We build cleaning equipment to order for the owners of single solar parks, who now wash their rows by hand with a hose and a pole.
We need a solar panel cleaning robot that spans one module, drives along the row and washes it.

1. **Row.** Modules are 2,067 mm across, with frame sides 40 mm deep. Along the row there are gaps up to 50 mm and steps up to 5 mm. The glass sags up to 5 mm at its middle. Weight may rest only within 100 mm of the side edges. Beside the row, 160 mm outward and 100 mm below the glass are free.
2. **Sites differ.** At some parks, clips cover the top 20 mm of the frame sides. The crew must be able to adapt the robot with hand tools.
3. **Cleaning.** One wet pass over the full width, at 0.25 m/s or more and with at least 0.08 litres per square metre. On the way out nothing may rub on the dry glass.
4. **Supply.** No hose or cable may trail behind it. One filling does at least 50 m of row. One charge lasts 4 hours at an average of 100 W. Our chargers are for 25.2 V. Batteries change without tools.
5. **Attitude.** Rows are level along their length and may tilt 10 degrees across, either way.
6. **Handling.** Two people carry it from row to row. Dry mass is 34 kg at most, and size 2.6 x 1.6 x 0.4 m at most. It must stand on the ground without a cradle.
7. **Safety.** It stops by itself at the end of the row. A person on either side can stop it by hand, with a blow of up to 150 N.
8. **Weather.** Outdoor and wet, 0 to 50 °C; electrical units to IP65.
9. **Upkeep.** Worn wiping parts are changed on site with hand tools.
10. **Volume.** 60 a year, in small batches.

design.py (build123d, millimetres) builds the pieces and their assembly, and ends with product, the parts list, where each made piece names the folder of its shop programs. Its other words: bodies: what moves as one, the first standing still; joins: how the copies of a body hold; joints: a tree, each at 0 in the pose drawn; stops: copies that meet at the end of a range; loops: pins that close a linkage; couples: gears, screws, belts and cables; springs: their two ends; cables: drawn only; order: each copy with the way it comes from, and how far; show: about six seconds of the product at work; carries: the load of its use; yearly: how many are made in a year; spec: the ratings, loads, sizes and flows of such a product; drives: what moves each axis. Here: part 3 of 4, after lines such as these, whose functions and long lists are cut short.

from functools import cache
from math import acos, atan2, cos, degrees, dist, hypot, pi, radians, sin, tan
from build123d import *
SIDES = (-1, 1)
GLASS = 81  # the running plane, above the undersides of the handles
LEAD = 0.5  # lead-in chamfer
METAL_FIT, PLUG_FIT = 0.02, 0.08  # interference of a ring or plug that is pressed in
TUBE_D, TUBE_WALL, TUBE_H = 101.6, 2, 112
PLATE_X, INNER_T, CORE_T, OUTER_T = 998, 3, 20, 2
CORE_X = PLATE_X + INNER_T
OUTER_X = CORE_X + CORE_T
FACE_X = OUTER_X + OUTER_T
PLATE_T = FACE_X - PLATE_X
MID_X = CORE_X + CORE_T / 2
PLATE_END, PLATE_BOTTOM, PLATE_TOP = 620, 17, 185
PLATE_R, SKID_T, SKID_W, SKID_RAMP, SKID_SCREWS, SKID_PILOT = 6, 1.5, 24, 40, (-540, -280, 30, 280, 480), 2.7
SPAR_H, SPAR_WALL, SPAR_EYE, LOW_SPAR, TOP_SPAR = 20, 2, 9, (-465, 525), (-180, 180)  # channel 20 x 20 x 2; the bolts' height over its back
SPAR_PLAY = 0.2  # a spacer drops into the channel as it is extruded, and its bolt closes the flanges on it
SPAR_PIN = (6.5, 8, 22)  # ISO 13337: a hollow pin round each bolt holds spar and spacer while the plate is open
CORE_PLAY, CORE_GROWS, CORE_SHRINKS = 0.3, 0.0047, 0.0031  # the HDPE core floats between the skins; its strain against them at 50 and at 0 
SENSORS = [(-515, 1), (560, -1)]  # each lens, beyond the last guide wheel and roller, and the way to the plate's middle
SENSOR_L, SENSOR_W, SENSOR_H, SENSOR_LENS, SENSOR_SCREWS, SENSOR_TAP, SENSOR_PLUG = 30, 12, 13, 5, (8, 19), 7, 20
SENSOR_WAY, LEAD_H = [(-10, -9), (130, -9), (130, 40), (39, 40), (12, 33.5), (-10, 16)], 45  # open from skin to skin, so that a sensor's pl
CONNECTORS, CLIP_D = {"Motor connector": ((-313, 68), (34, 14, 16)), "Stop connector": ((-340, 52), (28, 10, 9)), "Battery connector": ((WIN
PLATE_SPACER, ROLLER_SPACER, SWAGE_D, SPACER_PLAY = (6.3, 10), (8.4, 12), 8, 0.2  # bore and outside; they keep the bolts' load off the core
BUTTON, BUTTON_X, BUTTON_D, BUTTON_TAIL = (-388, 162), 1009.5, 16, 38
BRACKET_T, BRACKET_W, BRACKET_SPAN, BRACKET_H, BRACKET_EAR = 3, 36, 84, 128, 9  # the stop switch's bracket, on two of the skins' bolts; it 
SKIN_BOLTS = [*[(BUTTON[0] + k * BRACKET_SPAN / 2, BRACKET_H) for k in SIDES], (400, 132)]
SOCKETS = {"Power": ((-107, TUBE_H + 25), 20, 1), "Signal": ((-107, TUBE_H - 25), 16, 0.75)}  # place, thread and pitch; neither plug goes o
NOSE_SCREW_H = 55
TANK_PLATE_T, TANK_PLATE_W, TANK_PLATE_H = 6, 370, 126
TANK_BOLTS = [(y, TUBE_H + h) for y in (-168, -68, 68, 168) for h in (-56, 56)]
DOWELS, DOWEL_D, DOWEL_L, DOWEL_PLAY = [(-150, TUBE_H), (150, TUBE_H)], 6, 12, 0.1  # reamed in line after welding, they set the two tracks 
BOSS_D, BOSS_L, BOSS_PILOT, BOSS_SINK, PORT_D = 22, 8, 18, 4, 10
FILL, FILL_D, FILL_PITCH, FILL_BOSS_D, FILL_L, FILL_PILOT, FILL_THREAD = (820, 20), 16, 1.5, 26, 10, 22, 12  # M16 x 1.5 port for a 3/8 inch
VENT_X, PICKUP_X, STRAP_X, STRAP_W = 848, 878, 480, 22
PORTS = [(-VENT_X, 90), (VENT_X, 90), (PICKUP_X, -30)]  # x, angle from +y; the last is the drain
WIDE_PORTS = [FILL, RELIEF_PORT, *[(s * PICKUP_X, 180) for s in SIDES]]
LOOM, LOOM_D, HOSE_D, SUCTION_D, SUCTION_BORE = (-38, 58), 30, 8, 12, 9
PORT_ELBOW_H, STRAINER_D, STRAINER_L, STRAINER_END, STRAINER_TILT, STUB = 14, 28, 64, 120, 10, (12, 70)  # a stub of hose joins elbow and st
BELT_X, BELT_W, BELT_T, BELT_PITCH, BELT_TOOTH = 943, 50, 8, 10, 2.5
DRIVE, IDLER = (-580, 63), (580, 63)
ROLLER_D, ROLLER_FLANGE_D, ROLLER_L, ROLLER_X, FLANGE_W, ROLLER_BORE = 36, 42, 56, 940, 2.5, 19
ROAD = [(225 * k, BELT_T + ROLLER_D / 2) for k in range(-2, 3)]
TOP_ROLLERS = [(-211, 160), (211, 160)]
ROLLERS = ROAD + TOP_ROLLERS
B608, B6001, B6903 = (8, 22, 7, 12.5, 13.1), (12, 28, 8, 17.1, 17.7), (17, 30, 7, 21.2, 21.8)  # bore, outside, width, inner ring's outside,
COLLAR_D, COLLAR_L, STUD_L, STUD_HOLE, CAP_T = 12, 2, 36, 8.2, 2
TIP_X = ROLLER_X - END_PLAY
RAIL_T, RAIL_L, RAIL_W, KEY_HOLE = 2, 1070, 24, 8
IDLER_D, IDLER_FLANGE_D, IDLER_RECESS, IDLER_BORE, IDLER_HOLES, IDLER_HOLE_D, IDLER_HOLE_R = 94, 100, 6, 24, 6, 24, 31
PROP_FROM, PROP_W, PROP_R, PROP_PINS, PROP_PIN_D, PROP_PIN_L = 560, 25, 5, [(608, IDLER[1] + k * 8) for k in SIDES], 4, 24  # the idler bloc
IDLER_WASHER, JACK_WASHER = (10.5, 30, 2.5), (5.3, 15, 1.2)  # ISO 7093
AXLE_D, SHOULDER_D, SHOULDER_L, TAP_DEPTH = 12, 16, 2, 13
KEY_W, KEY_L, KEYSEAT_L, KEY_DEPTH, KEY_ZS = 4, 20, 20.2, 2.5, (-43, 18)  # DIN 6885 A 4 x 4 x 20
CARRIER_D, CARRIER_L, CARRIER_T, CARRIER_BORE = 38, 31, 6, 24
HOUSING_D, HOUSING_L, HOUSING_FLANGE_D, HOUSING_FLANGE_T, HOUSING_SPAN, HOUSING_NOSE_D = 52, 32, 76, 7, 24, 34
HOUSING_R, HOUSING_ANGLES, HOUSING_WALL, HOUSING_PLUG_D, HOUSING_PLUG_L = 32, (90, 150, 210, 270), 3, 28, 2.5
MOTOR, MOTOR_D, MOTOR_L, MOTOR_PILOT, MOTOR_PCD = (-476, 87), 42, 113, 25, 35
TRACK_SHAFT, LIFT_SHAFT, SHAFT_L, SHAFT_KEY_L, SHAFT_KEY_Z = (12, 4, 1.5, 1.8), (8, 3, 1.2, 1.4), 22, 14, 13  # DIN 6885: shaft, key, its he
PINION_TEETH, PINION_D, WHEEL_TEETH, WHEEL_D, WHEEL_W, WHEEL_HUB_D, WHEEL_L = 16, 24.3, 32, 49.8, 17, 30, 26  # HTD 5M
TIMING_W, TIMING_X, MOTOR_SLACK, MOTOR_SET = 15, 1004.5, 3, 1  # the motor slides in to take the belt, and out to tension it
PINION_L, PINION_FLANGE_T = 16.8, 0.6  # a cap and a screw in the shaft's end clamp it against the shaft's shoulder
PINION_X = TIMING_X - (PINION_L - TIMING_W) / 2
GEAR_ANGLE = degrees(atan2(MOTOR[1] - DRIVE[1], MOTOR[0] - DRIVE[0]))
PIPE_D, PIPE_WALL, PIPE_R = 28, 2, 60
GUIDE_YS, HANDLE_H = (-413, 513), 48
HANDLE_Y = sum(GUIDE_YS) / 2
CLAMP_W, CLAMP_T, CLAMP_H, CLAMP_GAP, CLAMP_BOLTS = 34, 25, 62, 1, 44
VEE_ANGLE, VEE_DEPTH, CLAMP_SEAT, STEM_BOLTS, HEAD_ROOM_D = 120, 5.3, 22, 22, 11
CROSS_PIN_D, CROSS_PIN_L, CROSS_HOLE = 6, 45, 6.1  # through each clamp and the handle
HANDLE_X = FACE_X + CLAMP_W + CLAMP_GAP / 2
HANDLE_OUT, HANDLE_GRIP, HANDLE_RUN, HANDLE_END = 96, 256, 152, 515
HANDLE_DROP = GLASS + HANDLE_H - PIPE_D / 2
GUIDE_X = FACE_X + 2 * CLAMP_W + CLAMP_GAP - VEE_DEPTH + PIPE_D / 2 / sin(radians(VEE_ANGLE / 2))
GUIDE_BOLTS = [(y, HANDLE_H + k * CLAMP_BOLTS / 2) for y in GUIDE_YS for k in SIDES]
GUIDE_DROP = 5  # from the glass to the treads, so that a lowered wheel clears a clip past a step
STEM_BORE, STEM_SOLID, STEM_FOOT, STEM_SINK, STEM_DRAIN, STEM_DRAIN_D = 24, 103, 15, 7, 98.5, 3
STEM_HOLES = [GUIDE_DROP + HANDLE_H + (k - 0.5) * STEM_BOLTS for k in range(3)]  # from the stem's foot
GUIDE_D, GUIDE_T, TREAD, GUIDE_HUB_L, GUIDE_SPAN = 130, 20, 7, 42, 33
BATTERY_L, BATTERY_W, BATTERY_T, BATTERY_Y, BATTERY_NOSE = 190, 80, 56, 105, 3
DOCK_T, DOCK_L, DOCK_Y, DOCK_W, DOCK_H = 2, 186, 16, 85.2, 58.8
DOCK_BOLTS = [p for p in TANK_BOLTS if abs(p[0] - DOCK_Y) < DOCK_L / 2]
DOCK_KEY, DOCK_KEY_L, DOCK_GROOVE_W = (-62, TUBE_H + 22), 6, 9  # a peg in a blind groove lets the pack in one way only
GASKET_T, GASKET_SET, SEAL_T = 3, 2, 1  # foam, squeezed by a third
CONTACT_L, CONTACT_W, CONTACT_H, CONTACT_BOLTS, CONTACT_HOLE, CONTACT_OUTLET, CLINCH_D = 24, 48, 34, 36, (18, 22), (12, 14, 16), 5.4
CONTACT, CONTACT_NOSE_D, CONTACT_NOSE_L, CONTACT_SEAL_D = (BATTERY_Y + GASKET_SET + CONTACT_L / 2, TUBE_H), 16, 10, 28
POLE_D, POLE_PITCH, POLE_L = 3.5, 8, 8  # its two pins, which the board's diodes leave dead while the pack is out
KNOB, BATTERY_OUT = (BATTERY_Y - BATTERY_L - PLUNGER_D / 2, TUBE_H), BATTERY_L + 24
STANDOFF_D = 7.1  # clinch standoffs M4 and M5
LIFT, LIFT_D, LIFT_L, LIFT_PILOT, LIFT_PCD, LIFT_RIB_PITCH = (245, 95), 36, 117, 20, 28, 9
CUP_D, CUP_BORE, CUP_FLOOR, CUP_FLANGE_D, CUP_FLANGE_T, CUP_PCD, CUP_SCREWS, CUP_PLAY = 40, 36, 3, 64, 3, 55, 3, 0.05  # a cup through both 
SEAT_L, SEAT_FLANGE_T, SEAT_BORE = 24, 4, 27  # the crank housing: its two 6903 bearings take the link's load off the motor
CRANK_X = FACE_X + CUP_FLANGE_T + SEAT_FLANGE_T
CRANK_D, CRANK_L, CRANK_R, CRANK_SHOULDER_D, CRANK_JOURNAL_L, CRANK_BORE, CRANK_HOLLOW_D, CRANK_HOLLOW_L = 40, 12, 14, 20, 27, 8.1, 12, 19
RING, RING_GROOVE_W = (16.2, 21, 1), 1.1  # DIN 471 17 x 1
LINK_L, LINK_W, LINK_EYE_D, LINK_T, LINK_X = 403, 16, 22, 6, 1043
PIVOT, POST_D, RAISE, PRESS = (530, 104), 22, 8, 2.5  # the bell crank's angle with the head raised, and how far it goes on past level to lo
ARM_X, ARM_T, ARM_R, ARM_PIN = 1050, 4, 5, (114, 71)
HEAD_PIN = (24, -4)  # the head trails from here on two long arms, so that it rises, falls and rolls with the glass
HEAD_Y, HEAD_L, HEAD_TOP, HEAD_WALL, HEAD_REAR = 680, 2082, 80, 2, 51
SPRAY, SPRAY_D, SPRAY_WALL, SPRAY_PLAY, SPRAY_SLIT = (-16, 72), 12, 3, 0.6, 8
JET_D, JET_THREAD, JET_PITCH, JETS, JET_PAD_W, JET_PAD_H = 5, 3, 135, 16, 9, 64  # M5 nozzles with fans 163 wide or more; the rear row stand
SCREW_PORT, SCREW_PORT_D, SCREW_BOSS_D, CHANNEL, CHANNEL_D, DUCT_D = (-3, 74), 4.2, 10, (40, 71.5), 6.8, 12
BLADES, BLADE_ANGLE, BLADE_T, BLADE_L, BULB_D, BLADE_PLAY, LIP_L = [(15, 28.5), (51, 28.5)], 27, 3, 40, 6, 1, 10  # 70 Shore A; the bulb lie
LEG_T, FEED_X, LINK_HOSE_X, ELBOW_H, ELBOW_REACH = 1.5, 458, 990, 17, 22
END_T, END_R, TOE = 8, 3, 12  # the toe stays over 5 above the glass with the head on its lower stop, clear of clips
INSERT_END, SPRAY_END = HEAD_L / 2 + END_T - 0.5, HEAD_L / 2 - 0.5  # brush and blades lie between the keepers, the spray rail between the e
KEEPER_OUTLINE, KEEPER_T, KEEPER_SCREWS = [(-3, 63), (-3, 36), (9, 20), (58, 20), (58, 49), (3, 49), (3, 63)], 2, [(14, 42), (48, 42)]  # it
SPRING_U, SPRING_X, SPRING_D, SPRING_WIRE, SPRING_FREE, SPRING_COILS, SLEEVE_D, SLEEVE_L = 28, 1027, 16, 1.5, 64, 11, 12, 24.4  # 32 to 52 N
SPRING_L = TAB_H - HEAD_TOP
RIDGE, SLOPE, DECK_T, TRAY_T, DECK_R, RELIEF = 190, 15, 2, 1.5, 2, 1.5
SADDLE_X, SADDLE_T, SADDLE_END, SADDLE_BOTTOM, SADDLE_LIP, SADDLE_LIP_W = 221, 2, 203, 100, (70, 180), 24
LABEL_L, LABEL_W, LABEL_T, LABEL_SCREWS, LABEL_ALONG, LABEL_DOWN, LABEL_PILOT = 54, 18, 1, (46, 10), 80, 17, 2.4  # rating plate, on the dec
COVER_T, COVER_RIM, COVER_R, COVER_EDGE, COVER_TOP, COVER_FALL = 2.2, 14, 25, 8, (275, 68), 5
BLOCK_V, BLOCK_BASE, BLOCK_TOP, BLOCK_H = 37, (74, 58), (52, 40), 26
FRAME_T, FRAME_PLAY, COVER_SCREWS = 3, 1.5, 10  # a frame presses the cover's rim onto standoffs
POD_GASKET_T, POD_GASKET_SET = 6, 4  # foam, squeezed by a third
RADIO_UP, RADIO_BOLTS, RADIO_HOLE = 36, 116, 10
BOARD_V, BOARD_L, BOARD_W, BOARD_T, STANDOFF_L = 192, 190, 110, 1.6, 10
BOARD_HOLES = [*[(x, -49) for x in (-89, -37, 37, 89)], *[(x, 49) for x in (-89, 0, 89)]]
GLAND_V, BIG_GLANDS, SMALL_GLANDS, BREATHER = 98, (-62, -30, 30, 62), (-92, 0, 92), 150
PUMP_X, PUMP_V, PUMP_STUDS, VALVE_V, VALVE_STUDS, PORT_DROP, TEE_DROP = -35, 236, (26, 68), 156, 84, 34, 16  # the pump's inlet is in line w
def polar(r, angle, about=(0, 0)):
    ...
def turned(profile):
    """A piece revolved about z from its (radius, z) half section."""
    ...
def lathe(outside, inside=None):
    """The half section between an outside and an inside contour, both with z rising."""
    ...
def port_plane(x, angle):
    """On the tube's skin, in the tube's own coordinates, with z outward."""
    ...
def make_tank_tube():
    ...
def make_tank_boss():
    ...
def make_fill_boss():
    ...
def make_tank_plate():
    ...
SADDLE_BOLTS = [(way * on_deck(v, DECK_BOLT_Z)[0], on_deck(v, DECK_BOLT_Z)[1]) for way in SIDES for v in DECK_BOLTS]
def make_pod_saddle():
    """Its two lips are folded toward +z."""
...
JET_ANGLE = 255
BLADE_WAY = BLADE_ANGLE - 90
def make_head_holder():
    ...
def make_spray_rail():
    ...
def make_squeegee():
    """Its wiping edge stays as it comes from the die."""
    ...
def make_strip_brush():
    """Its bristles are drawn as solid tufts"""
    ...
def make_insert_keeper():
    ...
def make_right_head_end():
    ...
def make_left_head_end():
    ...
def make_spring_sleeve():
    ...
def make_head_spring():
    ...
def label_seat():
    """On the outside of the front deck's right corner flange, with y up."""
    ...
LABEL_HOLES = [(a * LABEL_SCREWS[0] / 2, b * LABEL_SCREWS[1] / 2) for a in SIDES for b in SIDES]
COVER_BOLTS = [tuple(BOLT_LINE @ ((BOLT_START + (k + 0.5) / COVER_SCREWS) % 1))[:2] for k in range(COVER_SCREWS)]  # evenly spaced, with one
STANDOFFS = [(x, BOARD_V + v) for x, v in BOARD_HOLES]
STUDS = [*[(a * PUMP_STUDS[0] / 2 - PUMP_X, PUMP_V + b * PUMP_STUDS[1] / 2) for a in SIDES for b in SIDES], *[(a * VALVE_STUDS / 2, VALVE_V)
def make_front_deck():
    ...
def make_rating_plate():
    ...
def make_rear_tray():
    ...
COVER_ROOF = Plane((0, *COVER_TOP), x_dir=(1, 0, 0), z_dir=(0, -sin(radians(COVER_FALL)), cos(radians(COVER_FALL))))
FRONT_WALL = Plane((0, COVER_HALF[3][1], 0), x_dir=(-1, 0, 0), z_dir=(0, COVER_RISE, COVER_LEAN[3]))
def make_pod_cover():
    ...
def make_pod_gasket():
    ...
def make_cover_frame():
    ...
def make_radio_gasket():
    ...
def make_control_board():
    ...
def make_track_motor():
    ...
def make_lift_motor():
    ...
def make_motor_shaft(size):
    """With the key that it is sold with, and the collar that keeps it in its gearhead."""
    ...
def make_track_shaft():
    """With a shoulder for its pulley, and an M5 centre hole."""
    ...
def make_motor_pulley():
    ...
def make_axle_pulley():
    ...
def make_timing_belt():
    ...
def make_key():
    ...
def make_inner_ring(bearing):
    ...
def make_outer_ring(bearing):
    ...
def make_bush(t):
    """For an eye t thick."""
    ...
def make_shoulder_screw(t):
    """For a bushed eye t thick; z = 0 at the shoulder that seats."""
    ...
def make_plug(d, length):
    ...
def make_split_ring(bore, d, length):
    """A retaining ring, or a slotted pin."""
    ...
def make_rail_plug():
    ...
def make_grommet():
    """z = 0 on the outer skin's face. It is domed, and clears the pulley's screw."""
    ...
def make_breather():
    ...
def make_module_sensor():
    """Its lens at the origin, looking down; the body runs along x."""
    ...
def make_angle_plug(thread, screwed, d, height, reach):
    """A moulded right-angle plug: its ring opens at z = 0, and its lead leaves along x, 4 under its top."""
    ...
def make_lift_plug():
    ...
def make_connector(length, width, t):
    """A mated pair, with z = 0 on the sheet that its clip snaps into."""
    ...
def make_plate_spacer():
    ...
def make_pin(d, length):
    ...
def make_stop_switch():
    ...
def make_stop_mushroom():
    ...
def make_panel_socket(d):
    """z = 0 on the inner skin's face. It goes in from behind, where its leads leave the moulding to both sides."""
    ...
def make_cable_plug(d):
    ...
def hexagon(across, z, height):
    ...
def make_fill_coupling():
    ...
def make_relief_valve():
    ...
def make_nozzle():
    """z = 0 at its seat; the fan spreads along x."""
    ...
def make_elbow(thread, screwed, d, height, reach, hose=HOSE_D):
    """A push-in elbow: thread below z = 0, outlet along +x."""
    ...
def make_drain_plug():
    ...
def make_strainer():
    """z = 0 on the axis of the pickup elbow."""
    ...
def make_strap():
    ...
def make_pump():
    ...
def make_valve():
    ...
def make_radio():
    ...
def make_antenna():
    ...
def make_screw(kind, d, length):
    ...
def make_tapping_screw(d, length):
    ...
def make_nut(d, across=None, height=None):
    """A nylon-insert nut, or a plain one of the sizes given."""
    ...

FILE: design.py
@cache
def make_stud(d, length):
    return turned(lathe([(d / 2, 0), (d / 2, length - LEAD), (d / 2 - LEAD, length)]))


@cache
def make_clinch_nut():
    return turned(lathe([(CLINCH_D / 2, -0.9), (CLINCH_D / 2, 0), (3.95, 0), (3.95, 2)], [(2, -0.9), (2, 2)]))


@cache
def make_gland(d):
    top, r = {12: (22, 8.35), 16: (25, 10.6)}[d]
    with BuildPart() as gland:
        add(turned(lathe([(d / 2, -8), (d / 2, 0), (0.47 * d, 0), (0.47 * d, 5.5), (r, 5.5), (r, top - 6), (0.72 * r, top)])))
        add(hexagon({12: 15, 16: 19}[d], 0, 3.5))
        Cylinder(0.28 * d, 4 * top, mode=Mode.SUBTRACT)
    return gland.part


# ---------------------------------------------------------------- places

def at(s, x, spot, way=1, turn=0):
    """On side s at x, with z outward (way 1) or inward (-1), and its own x turned up from +y."""
    return Plane((s * x, spot[0], GLASS + spot[1]), x_dir=(0, *polar(1, turn)), z_dir=(s * way, 0, 0)).location


def flat(s, x, t, spot=(0, 0), turn=0):
    """For a plate that lies between x and x + t on side s."""
    return at(1, x if s > 0 else -x - t, spot, 1, turn)


def pair(x, spots, way=1, turn=0):
    return [at(s, x, spot, way, turn) for s in SIDES for spot in spots]


def turned_round(place, y=0):
    """For a piece that is the same on both sides: the left one is the right one, turned about the upright through y."""
    return [Pos(0, y) * Rot(0, 0, 180) * Pos(0, -y) * place, place]


def upright(x, ys, h):
    return [Pos(s * x, y, GLASS + h) for s in SIDES for y in ys]


def port(k, turn=0):
    return TANK * port_plane(*PORTS[k]).location * Pos(0, 0, BOSS_L) * Rot(0, 0, turn)


def on_head(x, spot, way=1, s=1):
    return RAISED * at(s, x, (HEAD_Y + spot[0], spot[1]), way)


TANK = Pos(0, 0, GLASS + TUBE_H)
FILL_SEAT, RELIEF_SEAT, *PICKUP_SEATS = [TANK * port_plane(*spot).location for spot in WIDE_PORTS]
RAISED = Pos(0, PIVOT[0], GLASS + PIVOT[1]) * Rot(RAISE, 0, 0) * Pos(0, -PIVOT[0], -GLASS - PIVOT[1])
HEAD = RAISED * Pos(0, HEAD_Y, GLASS)
REAR = Pos(0, 0, GLASS + RIDGE) * Rot(-SLOPE, 0, 0)
FRONT = Rot(0, 0, 180) * REAR
FLIP = Rot(0, 180, 0)
UNDER = FRONT * Pos(0, 0, -DECK_T)
COVER = FRONT * Pos(0, 0, POD_GASKET_SET)
RADIO_SEAT = COVER * FRONT_WALL.location * Pos(0, RADIO_UP)
RADIO = RADIO_SEAT * Pos(0, 0, GASKET_SET)
BOARD = FRONT * Pos(0, BOARD_V, STANDOFF_L - DECK_T)
HEAD_AT = swung(HEAD_PIN, RAISE)
LINK_ANGLE = degrees(atan2(LINK_PIN[1] - CRANK_PIN[1], LINK_PIN[0] - CRANK_PIN[0]))
ROLLER_BEARINGS = (ROLLER_X, ROLLER_X + ROLLER_L - B608[2])
IDLER_BEARINGS = (ROLLER_X, ROLLER_X + ROLLER_L - IDLER_RECESS - B6001[2])
DRIVE_BEARINGS = (PLATE_X - CARRIER_L, CORE_X - B6001[2])
AXLE_ENDS = ((PLATE_X + WHEEL_Z + WHEEL_L, DRIVE), (BELT_X, DRIVE, -1), (TIP_X, IDLER, -1), (PINION_X + PINION_L, MOTOR))
STEM_SEAT_X = GUIDE_X + PIPE_D / 2 - STEM_SINK
LABEL = FRONT * label_seat().location
pickups = [boss * Pos(0, 0, FILL_L) * Rot(0, 0, turn) for boss, turn in zip(PICKUP_SEATS, (-STRAINER_TILT, 180 + STRAINER_TILT))]
roller_rings = [at(s, x, spot) for s in SIDES for spot in ROLLERS for x in ROLLER_BEARINGS]

idler_rings = [at(s, x, IDLER) for s in SIDES for x in IDLER_BEARINGS]
drive_rings = [at(s, x, DRIVE) for s in SIDES for x in DRIVE_BEARINGS]
guides = upright(GUIDE_X, GUIDE_YS, -GUIDE_DROP)
guide_rings = [guide * Pos(0, 0, -z) for guide in guides for z in (B608[2], GUIDE_SPAN)]
springs = [HEAD * Pos(s * SPRING_X, SPRING_U, HEAD_TOP) for s in SIDES]
crank_rings = [at(s, CRANK_X - back, LIFT) for s in SIDES for back in (SEAT_L, B6903[2])]
link_pins = [at(s, *p) for s in SIDES for p in ((LINK_X - 1, CRANK_PIN), (ARM_X, LINK_PIN, -1))]
arm_pins = pair(ARM_X - 1, [PIVOT, HEAD_AT])
buttons = turned_round(Pos(BUTTON_X, BUTTON[0], GLASS + BUTTON[1]) * Rot(0, 0, 90), BUTTON[0])
jacks = [p * Rot(-90, 0, 0) for p in upright(MID_X, [PLATE_END], IDLER[1])]
sensors = [Pos(s * MID_X, y, GLASS + PLATE_BOTTOM) * Rot(0, 0, 90 * way) for s in SIDES for y, way in SENSORS]
latches = pair(FACE_X + DOCK_H, [KNOB])
sockets = {name: pair(PLATE_X, [spot], -1) for name, (spot, _, _) in SOCKETS.items()}
nozzles = [*[HEAD * Pos(x, *polar(SPRAY_D / 2, JET_ANGLE, SPRAY)) * Rot(JET_ANGLE - 90, 0, 0) for x in RAIL_JETS], *[HEAD * Pos(x, CHANNEL[0], JET_PAD_H) * FLIP for x in DUCT_JETS]]

places = {
    "Tank tube": [TANK],
    "Tank plate": pair(PLATE_X, [(0, TUBE_H)], -1),
    "Tank dowel": pair(PLATE_X - TANK_PLATE_T, DOWELS),
    "Tank boss": [TANK * port_plane(*p).location for p in PORTS],
    "Fill boss": [FILL_SEAT, RELIEF_SEAT, *PICKUP_SEATS],
    "Pod saddle": turned_round(at(1, SADDLE_X + SADDLE_T, (0, 0), -1, 180)),
    "Vent elbow": [port(0, 60), port(1, 180)],
    "Pickup elbow": pickups,
    "Drain plug": [port(2)],
    "Pickup hose": [p * Pos(STUB[0], 0, PORT_ELBOW_H) * Rot(0, 90, 0) for p in pickups],
    "Strainer": [p * Pos(0, 0, PORT_ELBOW_H) * Rot(0, 90, 0) for p in pickups],
    "Fill coupling": [FILL_SEAT * Pos(0, 0, FILL_L)],
    "Relief valve": [RELIEF_SEAT * Pos(0, 0, FILL_L)],
    "Loom strap": [flat(s, STRAP_X - STRAP_W / 2, STRAP_W) for s in SIDES],
    "Inner skin": [flat(s, PLATE_X, INNER_T) for s in SIDES],
    **{name: [flat(s, CORE_X + CORE_PLAY / 2, CORE_SHEET) for s in SIDES] for name in ("Nose core", "Plate core")},
    "Low spar": [p * Rot(0, 0, 90) for p in upright(MID_X, [0], PLATE_BOTTOM)],
    "Top spar": [p * Rot(0, 0, 90) * FLIP for p in upright(MID_X, [0], TOP_BOLTS[0][1] + SPAR_EYE)],
    "Spar spacer": pair(CORE_X + SPAR_WALL, PINNED + ROAD),
    "Spar pin": pair(PLATE_X + LEAD, PINNED),
    "Outer skin": [flat(s, OUTER_X, OUTER_T) for s in SIDES],
    "Housing standoff": pair(PLATE_X, HOUSING_BOLTS),
    "Plate spacer": pair(CORE_X, SPACED),
    "Roller spacer": pair(CORE_X, TOP_ROLLERS),
    "Idler block": pair(CORE_X, [IDLER]),
    "Idler block pin": pair(PLATE_X + (PLATE_T - PROP_PIN_L) / 2, PROP_PINS),
    "Hatch grommet": pair(FACE_X, [MOTOR]),
    "Skid strip": [p * Rot(0, 0, 90) for p in upright(MID_X, [0], PLATE_BOTTOM)],
    "Skid screw": [p * FLIP for p in upright(MID_X, SKID_SCREWS, PLATE_BOTTOM - SKID_T)],
    "Skin screw": pair(PLATE_X, SKIN_BOLTS, -1),
    "Skin nut": [at(s, FACE_X + BRACKET_T * (spot in SKIN_BOLTS[:2]), spot) for s in SIDES for spot in SKIN_BOLTS],
    "Tank screw": pair(PLATE_X - TANK_PLATE_T, TANK_BOLTS, -1),
    "Tank nut": [at(s, FACE_X + DOCK_T * (spot in DOCK_BOLTS), spot) for s in SIDES for spot in TANK_BOLTS],
    "Gear case screw": [p * Rot(90, 0, 0) for p in upright(MID_X, [-PLATE_END], NOSE_SCREW_H)],
    "Module sensor": sensors,
    "Sensor screw": [p * Pos(a, 0, -SKID_T) * FLIP for p in sensors for a in SENSOR_SCREWS],
    "Sensor plug": [p * Pos(SENSOR_PLUG, 0, SENSOR_H + 1) for p in sensors],
    **{name: pair(OUTER_X, [spot], -1) for name, (spot, _) in CONNECTORS.items()},
    "Stop bracket": turned_round(at(1, FACE_X, (BUTTON[0], 0)), BUTTON[0]),
    "Stop switch": buttons,
    "Stop button": buttons,
    "Stop switch nut": [p * Pos(0, 0, -BRACKET_T) * FLIP for p in buttons],
    **{f"{name} {part}": spots for name, spots in sockets.items() for part in ("socket", "socket nut", "plug")},
    "Track motor": pair(PLATE_X, [MOTOR], 1, GEAR_ANGLE + 45),
    "Track motor shaft": pair(PLATE_X, [MOTOR]),
    "Track motor screw, thread lock": pair(CORE_X, MOTOR_BOLTS),
    "Motor pulley": pair(PINION_X, [MOTOR]),
    "Timing belt": [flat(s, TIMING_X, TIMING_W) for s in SIDES],
    "Axle pulley": pair(PLATE_X + WHEEL_Z, [DRIVE]),
    "Drive axle": pair(PLATE_X, [DRIVE]),
    "Drive key": [p * Pos(AXLE_D / 2 - KEY_DEPTH, 0, z) for p in pair(PLATE_X, [DRIVE]) for z in KEY_ZS],
    "Bearing housing": pair(PLATE_X, [DRIVE], 1, GEAR_ANGLE),
    "Housing screw": pair(PLATE_X - CARRIER_T, HOUSING_BOLTS, -1),
    "Drive cover": pair(FACE_X, [DRIVE], 1, GEAR_ANGLE),
    "Drive cover screw": pair(FACE_X + HOUSING_FLANGE_T, HOUSING_BOLTS),
    "Housing plug": pair(FACE_X + HOUSING_L, [DRIVE]),
    "Drive bearing inner": drive_rings,
    "Drive bearing outer": drive_rings,
    "Axle spacer": pair(DRIVE_BEARINGS[0] + B6001[2], [DRIVE]),
    "Track pulley": pair(BELT_X, [DRIVE]),
    "Axle cap": [at(s, *p) for s in SIDES for p in AXLE_ENDS],
    "Axle screw, thread lock": [at(s, *p) * Pos(0, 0, CAP_T) for s in SIDES for p in AXLE_ENDS],
    "Track belt": [flat(s, BELT_X, BELT_W) for s in SIDES],
    "Roller axle": pair(PLATE_X, ROLLERS),
    "Roller nut": pair(FACE_X, ROLLERS),
    "Track roller": pair(ROLLER_X, ROLLERS),
    "Roller bearing inner": roller_rings,
    "Roller bearing outer": roller_rings,
    "Roller cap": pair(TIP_X, ROLLERS, -1),
    "Roller screw": [at(s, TIP_X - CAP_T - RAIL_T * (spot in ROAD), spot, -1) for s in SIDES for spot in ROLLERS],
    "Track rail": [flat(s, TIP_X - CAP_T - RAIL_T, RAIL_T) for s in SIDES],
    "Idler axle": pair(PLATE_X, [IDLER]),
    "Rear idler": pair(ROLLER_X, [IDLER]),
    "Idler bearing inner": idler_rings,
    "Idler bearing outer": idler_rings,
    "Idler washer": pair(FACE_X, [IDLER]),
    "Idler nut": pair(FACE_X + IDLER_WASHER[2], [IDLER]),
    "Jack washer": jacks,
    "Jack screw, thread lock": [p * Pos(0, 0, JACK_WASHER[2]) for p in jacks],
    "Handle": turned_round(Plane((HANDLE_X, HANDLE_Y, GLASS + HANDLE_H), x_dir=(0, 1, 0), z_dir=(-HANDLE_DROP, 0, -HANDLE_OUT)).location, HANDLE_Y),
    "Clamp base": pair(HANDLE_X - CLAMP_GAP / 2, [(y, HANDLE_H) for y in GUIDE_YS], -1),
    "Clamp cap": pair(HANDLE_X + CLAMP_GAP / 2, [(y, HANDLE_H) for y in GUIDE_YS]),
    "Handle pin": pair(HANDLE_X - CROSS_PIN_L / 2, [(y, HANDLE_H) for y in GUIDE_YS]),
    "Clamp base screw": pair(PLATE_X, GUIDE_BOLTS, -1),
    "Clamp screw": pair(HANDLE_X + CLAMP_GAP / 2 + CLAMP_SEAT, GUIDE_BOLTS),
    "Stem screw": pair(STEM_SEAT_X, [(y, h - GUIDE_DROP) for y in GUIDE_YS for h in STEM_HOLES[:2]]),
    "Guide stem": [guide * Rot(0, 0, 180 * (guide.position.X > 0)) for guide in guides],
    "Guide wheel core": guides,
    "Guide wheel tread": guides,
    "Guide bearing inner": guide_rings,
    "Guide bearing outer": guide_rings,
    "Wheel spacer": [guide * Pos(0, 0, -B608[2] - SPACER_L) for guide in guides],
    "Wheel screw": [guide * Pos(0, 0, -GUIDE_SPAN) * FLIP for guide in guides],
    "Battery holder": pair(FACE_X, [(DOCK_Y, TUBE_H)]),
    "Battery": pair(FACE_X, [(BATTERY_Y, TUBE_H)]),
    "Battery socket": pair(FACE_X, [CONTACT]),
    "Socket screw": pair(FACE_X + CONTACT_H, CONTACT_SCREWS),
    "Socket nut": pair(OUTER_X, CONTACT_SCREWS, -1),
    "Battery gasket": [p * Pos(-CONTACT_L / 2, 0, CONTACT_H / 2) * Rot(0, -90, 0) for p in pair(FACE_X, [CONTACT])],
    "Battery contact": [p * Pos(-CONTACT_L / 2 - CONTACT_NOSE_L, k * POLE_PITCH / 2, CONTACT_H / 2) * Rot(0, -90, 0) for p in pair(FACE_X, [CONTACT]) for k in SIDES],
    "Battery key": [p * Pos(DOCK_KEY[0] - DOCK_Y, DOCK_KEY[1] - TUBE_H, DOCK_H) * FLIP for p in pair(FACE_X, [(DOCK_Y, TUBE_H)])],
    "Battery latch": latches,
    "Battery knob": latches,
    "Lift motor": pair(PLATE_X, [LIFT]),
    "Lift motor shaft": pair(PLATE_X, [LIFT], 1, CRANK_UP + 180),
    "Lift plug": pair(PLATE_X - LIFT_L - 1, [LIFT], -1),
    "Motor cup": pair(PLATE_X, [LIFT]),
    "Lift motor screw, thread lock": pair(PLATE_X + CUP_FLOOR, LIFT_BOLTS),
    "Crank housing": pair(CRANK_X, [LIFT]),
    "Crank housing screw": pair(CRANK_X, CUP_BOLTS),
    "Crank housing nut": pair(OUTER_X, CUP_BOLTS, -1),
    "Crank bearing inner": crank_rings,
    "Crank bearing outer": crank_rings,
    "Crank spacer": pair(CRANK_X - SEAT_L + B6903[2], [LIFT]),
    "Lift crank": pair(CRANK_X, [LIFT], 1, CRANK_UP + 180),
    "Crank circlip": pair(CRANK_X - SEAT_L, [LIFT], -1),
    "Crank plug": pair(CRANK_X + CRANK_L, [LIFT]),
    "Lift link": [flat(s, LINK_X, LINK_T, CRANK_PIN, LINK_ANGLE) for s in SIDES],
    "Pivot post": pair(FACE_X, [PIVOT]),
    "Post screw": pair(PLATE_X, [PIVOT], -1),
    "Left bell crank": [at(1, -ARM_X, PIVOT, 1, RAISE)],
    "Right bell crank": [at(1, ARM_X, PIVOT, 1, RAISE)],
    "Link bush": link_pins,
    "Link screw": link_pins,
    "Pivot bush": arm_pins,
    "Shoulder screw": arm_pins,
    "Link nut": pair(ARM_X + ARM_T, [LINK_PIN]),
    "Head holder": [HEAD],
    "Spray rail": [HEAD * Pos(0, *SPRAY)],
    "Rail plug": [on_head(SPRAY_END, SPRAY, 1, s) for s in SIDES],
    "Spray nozzle": nozzles,
    "Strip brush": [HEAD],
    "Squeegee": [HEAD * Pos(0, *bulb) * Rot(BLADE_WAY, 0, 0) for bulb in BLADES],
    "Left head end": [on_head(-HEAD_L / 2, (0, 0))],
    "Right head end": [on_head(HEAD_L / 2, (0, 0))],
    "Insert keeper": [RAISED * flat(s, HEAD_L / 2 + END_T, KEEPER_T, (HEAD_Y, 0)) for s in SIDES],
    "Keeper screw": [on_head(HEAD_L / 2 + END_T + KEEPER_T, spot, 1, s) for s in SIDES for spot in KEEPER_SCREWS],
    "Head end screw": [on_head(HEAD_L / 2 + END_T, SCREW_PORT, 1, s) for s in SIDES],
    "Channel screw": [on_head(HEAD_L / 2 + END_T, CHANNEL, 1, s) for s in SIDES],
    "Head elbow": [HEAD * Pos(x, u, HEAD_TOP) * Rot(0, 0, a) for x, u, a in ((-FEED_X, CHANNEL[0], -40), (FEED_X, SPRAY[0], -140), (LINK_HOSE_X, CHANNEL[0], 180), (LINK_HOSE_X, SPRAY[0], 180))],
    "Head spring": springs,
    "Spring sleeve": springs,
    "Spring screw": [p * Pos(0, 0, -HEAD_WALL) * FLIP for p in springs],
    "Spring nut": [p * Pos(0, 0, SPRING_L + ARM_T) for p in springs],
    "Front deck": [FRONT],
    "Rating plate": [LABEL],
    "Rating plate screw": [LABEL * Pos(*spot, LABEL_T) for spot in LABEL_HOLES],
    "Rear tray": [REAR],
    "Deck screw": pair(SADDLE_X + SADDLE_T, SADDLE_BOLTS),
    "Deck nut": [at(s, SADDLE_X - (TRAY_T if y > 0 else DECK_T), (y, h), -1) for s in SIDES for y, h in SADDLE_BOLTS],
    "Pod gasket": [FRONT],
    "Pod cover": [COVER],
    "Cover frame": [COVER * Pos(0, 0, COVER_T)],
    "Cover screw": [COVER * Pos(*p, COVER_T + FRAME_T) for p in COVER_BOLTS],
    "Cover standoff": [UNDER * Pos(*p) for p in COVER_BOLTS],
    "Radio gasket": [RADIO_SEAT],
    "Radio": [RADIO],
    "Radio washer": [RADIO * Pos(s * RADIO_BOLTS / 2, 0, 3) for s in SIDES],
    "Radio screw": [RADIO * Pos(s * RADIO_BOLTS / 2, 0, 3 + SEAL_T) for s in SIDES],
    "Radio nut": [RADIO_SEAT * Pos(s * RADIO_BOLTS / 2, 0, -COVER_T) * FLIP for s in SIDES],
    "GPS antenna": [COVER * COVER_ROOF.location * Pos(0, -BLOCK_V, BLOCK_H - COVER_T)],
    "Board standoff": [UNDER * Pos(*p) for p in STANDOFFS],
    "Control board": [BOARD],
    "Board screw": [BOARD * Pos(*p, BOARD_T) for p in BOARD_HOLES],
    "Loom gland": [UNDER * Pos(x, GLAND_V) * FLIP for x in BIG_GLANDS],
    "Loom gland nut": [FRONT * Pos(x, GLAND_V) for x in BIG_GLANDS],
    "Lead gland": [UNDER * Pos(x, GLAND_V) * FLIP for x in SMALL_GLANDS],
    "Pod breather": [UNDER * Pos(BREATHER, GLAND_V) * FLIP],
    "Lead gland nut": [FRONT * Pos(x, GLAND_V) for x in (*SMALL_GLANDS, BREATHER)],
    "Water pump": [UNDER * Pos(-PUMP_X, PUMP_V) * FLIP],
    "Selector valve": [UNDER * Pos(0, VALVE_V) * FLIP],
    "Pump stud": [FRONT * Pos(*p) * FLIP for p in STUDS],
    "Pump nut": [UNDER * Pos(*p, -3) * FLIP for p in STUDS],
}

# Each screw that ends in a tapped metal hole goes in with medium thread lock, which also seals the channel screws; the cover and keeper screws have a nylon patch.
SCREWS = {
    "Skin screw": ("ISO7380", 5, 35), "Tank screw": ("ISO7380", 5, 40), "Gear case screw": ("ISO7380", 6, 10), "Track motor screw, thread lock": ("ISO7380", 4, 10),
    "Housing screw": ("ISO7380", 4, 16), "Axle screw, thread lock": ("ISO7380", 5, 12), "Roller screw": ("ISO7380", 4, 12),
    "Jack screw, thread lock": ("ISO4762", 5, 50), "Clamp screw": ("ISO4762", 6, 35), "Wheel screw": ("ISO4762", 8, 45), "Socket screw": ("ISO7380", 4, 40),
    "Lift motor screw, thread lock": ("ISO7380", 3, 8), "Crank housing screw": ("ISO7380", 4, 12), "Post screw": ("ISO7380", 6, 35), "Head end screw": ("ISO10642", 5, 20),
    "Channel screw": ("ISO10642", 8, 20), "Spring screw": ("ISO7380", 5, 60), "Deck screw": ("ISO7380", 5, 12), "Cover screw": ("ISO7380", 4, 10),
    "Radio screw": ("ISO7380", 4, 16), "Board screw": ("ISO7380", 3, 8), "Drive cover screw": ("ISO7380", 4, 16), "Clamp base screw": ("ISO4762", 6, 40), "Stem screw": ("ISO4762", 6, 35),
    "Sensor screw": ("ISO7380", 3, 8), "Keeper screw": ("ISO7380", 4, 8),
}
LOCK_NUTS = {"Skin nut": 5, "Tank nut": 5, "Roller nut": 8, "Idler nut": 10, "Link nut": 6, "Spring nut": 5, "Deck nut": 5, "Radio nut": 4, "Pump nut": 4}
TAPPING = {"Skid screw": (3.5, 13), "Rating plate screw": (2.9, 6.5)}
PINS = {"Tank dowel": (DOWEL_D, DOWEL_L), "Idler block pin": (PROP_PIN_D, PROP_PIN_L), "Handle pin": (CROSS_PIN_D, CROSS_PIN_L)}
SENSOR_PLUG_SIZE = (8, 5, 10, LEAD_H - PLATE_BOTTOM - SENSOR_H + 3, 20)
GLAND_NUTS = {"Loom gland nut": (16, 22, 5), "Lead gland nut": (12, 17, 5)}

if __name__ == "__main__":
    assembly = Compound(children=[
        *[place * make_tank_tube() for place in places["Tank tube"]],  # Tank tube
        *[place * make_tank_plate() for place in places["Tank plate"]],  # Tank plate
        *[place * make_pin(*PINS["Tank dowel"]) for place in places["Tank dowel"]],  # Tank dowel
        *[place * make_tank_boss() for place in places["Tank boss"]],  # Tank boss
        *[place * make_fill_boss() for place in places["Fill boss"]],  # Fill boss
        *[place * make_pod_saddle() for place in places["Pod saddle"]],  # Pod saddle
        *[place * make_elbow(PORT_D, 8, 15, PORT_ELBOW_H, 24) for place in places["Vent elbow"]],  # Vent elbow
        *[place * make_elbow(FILL_D, FILL_THREAD, 21, PORT_ELBOW_H, 26, SUCTION_D) for place in places["Pickup elbow"]],  # Pickup elbow
        *[place * make_drain_plug() for place in places["Drain plug"]],  # Drain plug
        *[place * washer(SUCTION_BORE, SUCTION_D, STUB[1] - STUB[0]) for place in places["Pickup hose"]],  # Pickup hose
        *[place * make_strainer() for place in places["Strainer"]],  # Strainer
        *[place * make_fill_coupling() for place in places["Fill coupling"]],  # Fill coupling
        *[place * make_relief_valve() for place in places["Relief valve"]],  # Relief valve
        *[place * make_strap() for place in places["Loom strap"]],  # Loom strap
        *[place * make_inner_skin() for place in places["Inner skin"]],  # Inner skin
        *[place * make_plate_core() for place in places["Plate core"]],  # Plate core
        *[place * make_nose_core() for place in places["Nose core"]],  # Nose core
        *[place * make_low_spar() for place in places["Low spar"]],  # Low spar
        *[place * make_top_spar() for place in places["Top spar"]],  # Top spar
        *[place * washer(*ROLLER_SPACER, SPAR_INSIDE - SPAR_PLAY) for place in places["Spar spacer"]],  # Spar spacer
        *[place * make_split_ring(SPAR_PIN[0], SPAR_PIN[1] + PLUG_FIT, SPAR_PIN[2]) for place in places["Spar pin"]],  # Spar pin
        *[place * make_outer_skin() for place in places["Outer skin"]],  # Outer skin
        *[place * washer(4, STANDOFF_D, INNER_T + CORE_T) for place in places["Housing standoff"]],  # Housing standoff
        *[place * make_plate_spacer() for place in places["Plate spacer"]],  # Plate spacer
        *[place * washer(*ROLLER_SPACER, CORE_T) for place in places["Roller spacer"]],  # Roller spacer
        *[place * make_idler_block() for place in places["Idler block"]],  # Idler block
        *[place * make_pin(*PINS["Idler block pin"]) for place in places["Idler block pin"]],  # Idler block pin
        *[place * make_grommet() for place in places["Hatch grommet"]],  # Hatch grommet
        *[place * make_skid_strip() for place in places["Skid strip"]],  # Skid strip
        *[place * make_tapping_screw(*TAPPING["Skid screw"]) for place in places["Skid screw"]],  # Skid screw
        *[place * make_screw(*SCREWS["Skin screw"]) for place in places["Skin screw"]],  # Skin screw
        *[place * make_nut(LOCK_NUTS["Skin nut"]) for place in places["Skin nut"]],  # Skin nut
        *[place * make_screw(*SCREWS["Tank screw"]) for place in places["Tank screw"]],  # Tank screw
        *[place * make_nut(LOCK_NUTS["Tank nut"]) for place in places["Tank nut"]],  # Tank nut
        *[place * make_screw(*SCREWS["Gear case screw"]) for place in places["Gear case screw"]],  # Gear case screw
        *[place * make_module_sensor() for place in places["Module sensor"]],  # Module sensor
        *[place * make_screw(*SCREWS["Sensor screw"]) for place in places["Sensor screw"]],  # Sensor screw
        *[place * make_angle_plug(*SENSOR_PLUG_SIZE) for place in places["Sensor plug"]],  # Sensor plug
        *[place * make_connector(*CONNECTORS["Motor connector"][1]) for place in places["Motor connector"]],  # Motor connector
        *[place * make_connector(*CONNECTORS["Stop connector"][1]) for place in places["Stop connector"]],  # Stop connector
        *[place * make_connector(*CONNECTORS["Battery connector"][1]) for place in places["Battery connector"]],  # Battery connector
        *[place * make_stop_bracket() for place in places["Stop bracket"]],  # Stop bracket
        *[place * make_stop_switch() for place in places["Stop switch"]],  # Stop switch
        *[place * make_stop_mushroom() for place in places["Stop button"]],  # Stop button
        *[place * make_nut(BUTTON_D, BUTTON_D + 3, 3) for place in places["Stop switch nut"]],  # Stop switch nut
        *[place * make_panel_socket(SOCKETS["Power"][1]) for place in places["Power socket"]],  # Power socket
        *[place * make_nut(SOCKETS["Power"][1], SOCKETS["Power"][1] + 4, 3) for place in places["Power socket nut"]],  # Power socket nut
        *[place * make_cable_plug(SOCKETS["Power"][1]) for place in places["Power plug"]],  # Power plug
        *[place * make_panel_socket(SOCKETS["Signal"][1]) for place in places["Signal socket"]],  # Signal socket
        *[place * make_nut(SOCKETS["Signal"][1], SOCKETS["Signal"][1] + 4, 3) for place in places["Signal socket nut"]],  # Signal socket nut
        *[place * make_cable_plug(SOCKETS["Signal"][1]) for place in places["Signal plug"]],  # Signal plug
        *[place * make_track_motor() for place in places["Track motor"]],  # Track motor
        *[place * make_track_shaft() for place in places["Track motor shaft"]],  # Track motor shaft
        *[place * make_screw(*SCREWS["Track motor screw, thread lock"]) for place in places["Track motor screw, thread lock"]],  # Track motor screw, thread lock
        *[place * make_motor_pulley() for place in places["Motor pulley"]],  # Motor pulley
        *[place * make_timing_belt() for place in places["Timing belt"]],  # Timing belt
        *[place * make_axle_pulley() for place in places["Axle pulley"]],  # Axle pulley
        *[place * make_drive_axle() for place in places["Drive axle"]],  # Drive axle
        *[place * make_key() for place in places["Drive key"]],  # Drive key
        *[place * make_bearing_housing() for place in places["Bearing housing"]],  # Bearing housing
        *[place * make_screw(*SCREWS["Housing screw"]) for place in places["Housing screw"]],  # Housing screw
        *[place * make_drive_cover() for place in places["Drive cover"]],  # Drive cover
        *[place * make_screw(*SCREWS["Drive cover screw"]) for place in places["Drive cover screw"]],  # Drive cover screw

        *[place * make_plug(HOUSING_PLUG_D, HOUSING_PLUG_L) for place in places["Housing plug"]],  # Housing plug
        *[place * make_inner_ring(B6001) for place in places["Drive bearing inner"]],  # Drive bearing inner
        *[place * make_outer_ring(B6001) for place in places["Drive bearing outer"]],  # Drive bearing outer
        *[place * make_axle_spacer() for place in places["Axle spacer"]],  # Axle spacer
        *[place * make_track_pulley() for place in places["Track pulley"]],  # Track pulley
        *[place * make_axle_cap() for place in places["Axle cap"]],  # Axle cap
        *[place * make_screw(*SCREWS["Axle screw, thread lock"]) for place in places["Axle screw, thread lock"]],  # Axle screw, thread lock
        *[place * make_track_belt() for place in places["Track belt"]],  # Track belt
        *[place * make_roller_axle() for place in places["Roller axle"]],  # Roller axle
        *[place * make_nut(LOCK_NUTS["Roller nut"]) for place in places["Roller nut"]],  # Roller nut
        *[place * make_track_roller() for place in places["Track roller"]],  # Track roller
        *[place * make_inner_ring(B608) for place in places["Roller bearing inner"]],  # Roller bearing inner
        *[place * make_outer_ring(B608) for place in places["Roller bearing outer"]],  # Roller bearing outer
        *[place * make_roller_cap() for place in places["Roller cap"]],  # Roller cap
        *[place * make_screw(*SCREWS["Roller screw"]) for place in places["Roller screw"]],  # Roller screw
        *[place * make_track_rail() for place in places["Track rail"]],  # Track rail
        *[place * make_idler_axle() for place in places["Idler axle"]],  # Idler axle
        *[place * make_rear_idler() for place in places["Rear idler"]],  # Rear idler
        *[place * make_inner_ring(B6001) for place in places["Idler bearing inner"]],  # Idler bearing inner
        *[place * make_outer_ring(B6001) for place in places["Idler bearing outer"]],  # Idler bearing outer
        *[place * washer(*IDLER_WASHER) for place in places["Idler washer"]],  # Idler washer
        *[place * make_nut(LOCK_NUTS["Idler nut"]) for place in places["Idler nut"]],  # Idler nut
        *[place * washer(*JACK_WASHER) for place in places["Jack washer"]],  # Jack washer
        *[place * make_screw(*SCREWS["Jack screw, thread lock"]) for place in places["Jack screw, thread lock"]],  # Jack screw, thread lock
        *[place * make_handle() for place in places["Handle"]],  # Handle
        *[place * make_clamp_base() for place in places["Clamp base"]],  # Clamp base
        *[place * make_clamp_cap() for place in places["Clamp cap"]],  # Clamp cap
        *[place * make_pin(*PINS["Handle pin"]) for place in places["Handle pin"]],  # Handle pin
        *[place * make_screw(*SCREWS["Clamp base screw"]) for place in places["Clamp base screw"]],  # Clamp base screw
        *[place * make_screw(*SCREWS["Clamp screw"]) for place in places["Clamp screw"]],  # Clamp screw
        *[place * make_guide_stem() for place in places["Guide stem"]],  # Guide stem
        *[place * make_screw(*SCREWS["Stem screw"]) for place in places["Stem screw"]],  # Stem screw
        *[place * make_wheel_core() for place in places["Guide wheel core"]],  # Guide wheel core
        *[place * make_wheel_tread() for place in places["Guide wheel tread"]],  # Guide wheel tread
        *[place * make_inner_ring(B608) for place in places["Guide bearing inner"]],  # Guide bearing inner
        *[place * make_outer_ring(B608) for place in places["Guide bearing outer"]],  # Guide bearing outer
        *[place * make_wheel_spacer() for place in places["Wheel spacer"]],  # Wheel spacer
        *[place * make_screw(*SCREWS["Wheel screw"]) for place in places["Wheel screw"]],  # Wheel screw
        *[place * make_battery_holder() for place in places["Battery holder"]],  # Battery holder
        *[place * make_battery() for place in places["Battery"]],  # Battery
        *[place * make_battery_socket() for place in places["Battery socket"]],  # Battery socket
        *[place * make_stud(POLE_D, POLE_L) for place in places["Battery contact"]],  # Battery contact
        *[place * make_screw(*SCREWS["Socket screw"]) for place in places["Socket screw"]],  # Socket screw
        *[place * make_clinch_nut() for place in places["Socket nut"]],  # Socket nut
        *[place * make_battery_gasket() for place in places["Battery gasket"]],  # Battery gasket
        *[place * washer(4, STANDOFF_D, DOCK_KEY_L) for place in places["Battery key"]],  # Battery key
        *[place * make_battery_latch() for place in places["Battery latch"]],  # Battery latch
        *[place * make_battery_knob() for place in places["Battery knob"]],  # Battery knob
        *[place * make_lift_motor() for place in places["Lift motor"]],  # Lift motor
        *[place * make_motor_shaft(LIFT_SHAFT) for place in places["Lift motor shaft"]],  # Lift motor shaft
        *[place * make_lift_plug() for place in places["Lift plug"]],  # Lift plug
        *[place * make_motor_cup() for place in places["Motor cup"]],  # Motor cup
        *[place * make_screw(*SCREWS["Lift motor screw, thread lock"]) for place in places["Lift motor screw, thread lock"]],  # Lift motor screw, thread lock
        *[place * make_crank_housing() for place in places["Crank housing"]],  # Crank housing
        *[place * make_screw(*SCREWS["Crank housing screw"]) for place in places["Crank housing screw"]],  # Crank housing screw
        *[place * make_clinch_nut() for place in places["Crank housing nut"]],  # Crank housing nut
        *[place * make_inner_ring(B6903) for place in places["Crank bearing inner"]],  # Crank bearing inner
        *[place * make_outer_ring(B6903) for place in places["Crank bearing outer"]],  # Crank bearing outer
        *[place * make_crank_spacer() for place in places["Crank spacer"]],  # Crank spacer
        *[place * make_lift_crank() for place in places["Lift crank"]],  # Lift crank
        *[place * make_split_ring(*RING) for place in places["Crank circlip"]],  # Crank circlip
        *[place * make_plug(CRANK_HOLLOW_D, 2 * HOUSING_PLUG_L) for place in places["Crank plug"]],  # Crank plug
        *[place * make_lift_link() for place in places["Lift link"]],  # Lift link
        *[place * make_pivot_post() for place in places["Pivot post"]],  # Pivot post
        *[place * make_screw(*SCREWS["Post screw"]) for place in places["Post screw"]],  # Post screw
        *[place * make_left_bell_crank() for place in places["Left bell crank"]],  # Left bell crank
        *[place * make_right_bell_crank() for place in places["Right bell crank"]],  # Right bell crank
        *[place * make_bush(LINK_T) for place in places["Link bush"]],  # Link bush
        *[place * make_shoulder_screw(LINK_T) for place in places["Link screw"]],  # Link screw
        *[place * make_bush(ARM_T) for place in places["Pivot bush"]],  # Pivot bush
        *[place * make_shoulder_screw(ARM_T) for place in places["Shoulder screw"]],  # Shoulder screw
        *[place * make_nut(LOCK_NUTS["Link nut"]) for place in places["Link nut"]],  # Link nut
        *[place * make_head_holder() for place in places["Head holder"]],  # Head holder
        *[place * make_spray_rail() for place in places["Spray rail"]],  # Spray rail
        *[place * make_rail_plug() for place in places["Rail plug"]],  # Rail plug
        *[place * make_nozzle() for place in places["Spray nozzle"]],  # Spray nozzle
        *[place * make_strip_brush() for place in places["Strip brush"]],  # Strip brush
        *[place * make_squeegee() for place in places["Squeegee"]],  # Squeegee
        *[place * make_left_head_end() for place in places["Left head end"]],  # Left head end
        *[place * make_right_head_end() for place in places["Right head end"]],  # Right head end
        *[place * make_insert_keeper() for place in places["Insert keeper"]],  # Insert keeper
        *[place * make_screw(*SCREWS["Keeper screw"]) for place in places["Keeper screw"]],  # Keeper screw
        *[place * make_screw(*SCREWS["Head end screw"]) for place in places["Head end screw"]],  # Head end screw
        *[place * make_screw(*SCREWS["Channel screw"]) for place in places["Channel screw"]],  # Channel screw
        *[place * make_elbow(5, 5, 14, ELBOW_H, ELBOW_REACH) for place in places["Head elbow"]],  # Head elbow
        *[place * make_head_spring() for place in places["Head spring"]],  # Head spring
        *[place * make_spring_sleeve() for place in places["Spring sleeve"]],  # Spring sleeve
        *[place * make_screw(*SCREWS["Spring screw"]) for place in places["Spring screw"]],  # Spring screw
        *[place * make_nut(LOCK_NUTS["Spring nut"]) for place in places["Spring nut"]],  # Spring nut
        *[place * make_front_deck() for place in places["Front deck"]],  # Front deck
        *[place * make_rating_plate() for place in places["Rating plate"]],  # Rating plate
        *[place * make_tapping_screw(*TAPPING["Rating plate screw"]) for place in places["Rating plate screw"]],  # Rating plate screw
        *[place * make_rear_tray() for place in places["Rear tray"]],  # Rear tray
        *[place * make_screw(*SCREWS["Deck screw"]) for place in places["Deck screw"]],  # Deck screw
        *[place * make_nut(LOCK_NUTS["Deck nut"]) for place in places["Deck nut"]],  # Deck nut
        *[place * make_pod_gasket() for place in places["Pod gasket"]],  # Pod gasket
        *[place * make_pod_cover() for place in places["Pod cover"]],  # Pod cover
        *[place * make_cover_frame() for place in places["Cover frame"]],  # Cover frame
        *[place * make_screw(*SCREWS["Cover screw"]) for place in places["Cover screw"]],  # Cover screw
        *[place * washer(4, STANDOFF_D, DECK_T + POD_GASKET_SET) for place in places["Cover standoff"]],  # Cover standoff
        *[place * make_radio_gasket() for place in places["Radio gasket"]],  # Radio gasket
        *[place * make_radio() for place in places["Radio"]],  # Radio
        *[place * washer(4.2, 9, SEAL_T) for place in places["Radio washer"]],  # Radio washer
        *[place * make_screw(*SCREWS["Radio screw"]) for place in places["Radio screw"]],  # Radio screw
        *[place * make_nut(LOCK_NUTS["Radio nut"]) for place in places["Radio nut"]],  # Radio nut
        *[place * make_antenna() for place in places["GPS antenna"]],  # GPS antenna
        *[place * washer(3, 4.2, STANDOFF_L) for place in places["Board standoff"]],  # Board standoff
        *[place * make_control_board() for place in places["Control board"]],  # Control board
        *[place * make_screw(*SCREWS["Board screw"]) for place in places["Board screw"]],  # Board screw
        *[place * make_gland(16) for place in places["Loom gland"]],  # Loom gland
        *[place * make_nut(*GLAND_NUTS["Loom gland nut"]) for place in places["Loom gland nut"]],  # Loom gland nut
        *[place * make_gland(12) for place in places["Lead gland"]],  # Lead gland
        *[place * make_breather() for place in places["Pod breather"]],  # Pod breather
        *[place * make_nut(*GLAND_NUTS["Lead gland nut"]) for place in places["Lead gland nut"]],  # Lead gland nut
        *[place * make_pump() for place in places["Water pump"]],  # Water pump
        *[place * make_valve() for place in places["Selector valve"]],  # Selector valve
        *[place * make_stud(4, 12) for place in places["Pump stud"]],  # Pump stud
        *[place * make_nut(LOCK_NUTS["Pump nut"]) for place in places["Pump nut"]],  # Pump nut
    ])


# ---------------------------------------------------------------- product

HAND = {-1: "left", 1: "right"}


def every(*names):
    return [f"{name}-{k + 1}" for name in names for k in range(len(places[name]))]


def of(s, name, *picks):
    """The copies of a piece on side s, or the picked ones among them."""
    count = len(places[name]) // 2
    return [f"{name}-{k + 1 + count * (s > 0)}" for k in picks or range(count)]


def one(s, name, pick=0):
    return of(s, name, pick)[0]


def bell_crank(s):
    return f"{HAND[s].title()} bell crank-1"


def point(s, x, spot):
    return [s * x, spot[0], GLASS + spot[1]]


def thread(d, pitch, start, end, male=False):
    return {"male": male, "d": d, "pitch": pitch, "from": start, "to": end}


def along_z(d, pitch, z0, z1, male=False, spot=(0, 0)):
    return thread(d, pitch, [*spot, z0], [*spot, z1], male)


def made(name, material, finish, **more):
    return {name: {"folder": name.lower().replace(" ", "_"), "material": material, "finish": finish, **more}}


def bought(name, what, material, finish, grams, *threads, **more):
    return {name: {"bought": what, "material": material, "finish": finish, "grams": grams, **({"threads": list(threads)} if threads else {}), **more}}


SHEET, BAR, PROFILE, STAINLESS, ACETAL = "aluminium 5052-H32", "aluminium 6061-T6", "aluminium 6063-T6", "stainless steel 303", "acetal (POM)"
SHAFT, FOAM = "stainless steel 420", "foam"  # bar sold hardened and tempered, and closed-cell EPDM sponge
BRIGHT, BLACK, STEEL, ANODISED = "aluminium", "black plastic", "stainless steel", "black anodised"
JACKET, HOSE, WIRE = "black rubber", "#49d0c4 plastic", "#b3261e plastic"
TRACK_MOTOR = "DC gear motor 42 mm, 24 V 45 W, 30:1, IP65, keyed 12 mm shaft with shoulder and M5 centre hole, for 360 N radial, with quadrature encoder and suppression capacitors"
LIFT_MOTOR = "DC gear motor 36 mm, 24 V 10 W, 515:1, IP65, keyed 8 mm shaft, with angle encoder and suppression capacitors"
GUIDE_WHEEL = "guide wheel 130 x 20, polyurethane tread on a polypropylene core"
STOP = "emergency stop button 16 mm, latching, 24 V 1 A, IP67 front and back, with moulded lead"
DOCK = "two-pole battery docking socket 30 A, IP67 when mated, with moulded 2.5 mm2 leads"
PLUNGER = "self-clinching captive spring plunger, pin 8, stroke 8, with a 34 mm knob"

pieces = {
    **made("Tank tube", BAR, BRIGHT), **made("Tank plate", SHEET, BRIGHT), **made("Tank boss", BAR, BRIGHT), **made("Fill boss", BAR, BRIGHT), **made("Pod saddle", SHEET, BRIGHT),
    **made("Inner skin", SHEET, BRIGHT), **made("Plate core", "HDPE", BLACK), **made("Outer skin", SHEET, BRIGHT), **made("Track rail", SHEET, BRIGHT), **made("Skid strip", SHEET, BRIGHT),
    **made("Drive axle", SHAFT, STEEL), **made("Axle spacer", STAINLESS, STEEL), **made("Bearing housing", BAR, ANODISED), **made("Drive cover", BAR, ANODISED), **made("Track pulley", BAR, ANODISED),
    **made("Axle cap", STAINLESS, STEEL), **made("Roller axle", SHAFT, STEEL), **made("Track roller", ACETAL, BLACK), **made("Roller cap", STAINLESS, STEEL),
    **made("Idler axle", STAINLESS, STEEL), **made("Rear idler", ACETAL, BLACK), **made("Idler block", BAR, BRIGHT),
    **made("Handle", PROFILE, BRIGHT), **made("Clamp base", BAR, BRIGHT), **made("Clamp cap", BAR, BRIGHT), **made("Guide stem", BAR, BRIGHT), **made("Wheel spacer", STAINLESS, STEEL),
    **made("Battery holder", SHEET, "#26292d paint"), **made("Battery gasket", FOAM, "black rubber"),
    **made("Lift crank", BAR, ANODISED), **made("Lift link", SHEET, BRIGHT), **made("Pivot post", BAR, BRIGHT),
    **made("Left bell crank", SHEET, BRIGHT), **made("Right bell crank", SHEET, BRIGHT),
    **made("Head holder", PROFILE, BRIGHT), **made("Spray rail", PROFILE, BRIGHT), **made("Squeegee", "silicone", "#202428 rubber"), **made("Insert keeper", SHEET, BRIGHT),
    **made("Left head end", SHEET, BRIGHT), **made("Right head end", SHEET, BRIGHT), **made("Head spring", "stainless steel 304", STEEL), **made("Spring sleeve", STAINLESS, STEEL),
    **made("Front deck", SHEET, BRIGHT), **made("Rear tray", SHEET, BRIGHT), **made("Pod gasket", FOAM, "black rubber"), **made("Pod cover", "ASA", "#2c3340 plastic"),
    **made("Control board", "FR4", "green"), **made("Radio gasket", FOAM, "black rubber"), **made("Rating plate", SHEET, BRIGHT),
    **made("Nose core", "HDPE", BLACK), **made("Low spar", PROFILE, BRIGHT), **made("Top spar", PROFILE, BRIGHT), **made("Stop bracket", SHEET, ANODISED),
    **made("Motor cup", BAR, ANODISED), **made("Crank housing", BAR, ANODISED), **made("Cover frame", SHEET, ANODISED), **made("Crank spacer", STAINLESS, STEEL),
    **bought("Track motor", TRACK_MOTOR, "steel", "black paint", 620, *[along_z(4, 0.7, 0, -9, spot=polar(MOTOR_PCD / 2, 45 + 90 * k)) for k in range(4)]),
    **bought("Track motor shaft", TRACK_MOTOR, "stainless steel 420", STEEL, 33, along_z(5, 0.8, SHAFT_L, SHAFT_L - TAP_DEPTH)),
    **bought("Lift motor", LIFT_MOTOR, "steel", "#27357f paint", 450, *[along_z(3, 0.5, 0, -9, spot=polar(LIFT_PCD / 2, 45 + 90 * k)) for k in range(4)], along_z(12, 1, -LIFT_L - 8, -LIFT_L, True)),
    **bought("Lift plug", "moulded cable plug M12 x 1, 8 poles, keyed, 2 A, IP67", "TPU", BLACK, 12, along_z(12, 1, 0, 7)),
    **bought("Lift motor shaft", LIFT_MOTOR, "stainless steel 420", STEEL, 15),
    **bought("Motor pulley", f"timing pulley HTD 5M, {PINION_TEETH} teeth, 15 wide, flanged, bore 12 with keyway", BAR, BRIGHT, 13),
    **bought("Axle pulley", f"timing pulley HTD 5M, {WHEEL_TEETH} teeth, 15 wide, bore 12 with keyway", BAR, BRIGHT, 90),
    **bought("Timing belt", "toothed belt HTD 335-5M-15", "rubber CR", "black rubber", 20),
    # The track's teeth and cords are polyurethane and steel. It is set to 150 N a strand, at which 20 N pushes its top run in by 14
    **bought("Track belt", f"toothed belt AT10, 50 wide, {BELT_TEETH * BELT_PITCH} long, with a rubber back and a pin joint", "rubber EPDM", "black rubber", 1250),
    **bought("Drive key", "parallel key DIN 6885 A 4 x 4 x 20", "stainless steel 304", STEEL, 2.4),
    **bought("Housing plug", "ribbed push-in sealing cap 28 mm", "LDPE", BLACK, 2), **bought("Crank plug", "ribbed push-in sealing cap 12 mm", "LDPE", BLACK, 0.5),
    **bought("Crank circlip", "circlip DIN 471 17 x 1", "stainless steel 420", STEEL, 0.9, flexible=True),
    **bought("Spar pin", "slotted spring pin ISO 13337 8 x 22", "stainless steel 304", STEEL, 2.9),
    **bought("Hatch grommet", "domed blanking grommet for a 44 mm hole", "rubber EPDM", "black rubber", 5),
    "Roller spacer": {"bought": "plain spacer 12 x 8.4 x 20", "material": BAR, "finish": BRIGHT},
    "Spar spacer": {"bought": "plain spacer 12 x 8.4 x 15.8", "material": BAR, "finish": BRIGHT},
    "Plate spacer": {"bought": "swage spacer 10 x 6.3 x 20, with an 8 mm shank for 3 mm sheet", "material": BAR, "finish": BRIGHT},
    **bought("Idler washer", "large washer 10.5 x 30 x 2.5", "stainless steel 304", STEEL, 12), **bought("Jack washer", "large washer 5.3 x 15 x 1.2", "stainless steel 304", STEEL, 1.5),
    **bought("Guide wheel core", GUIDE_WHEEL, "PP", BLACK, 85), **bought("Guide wheel tread", GUIDE_WHEEL, "TPU", "#5f7a34 plastic", 62),
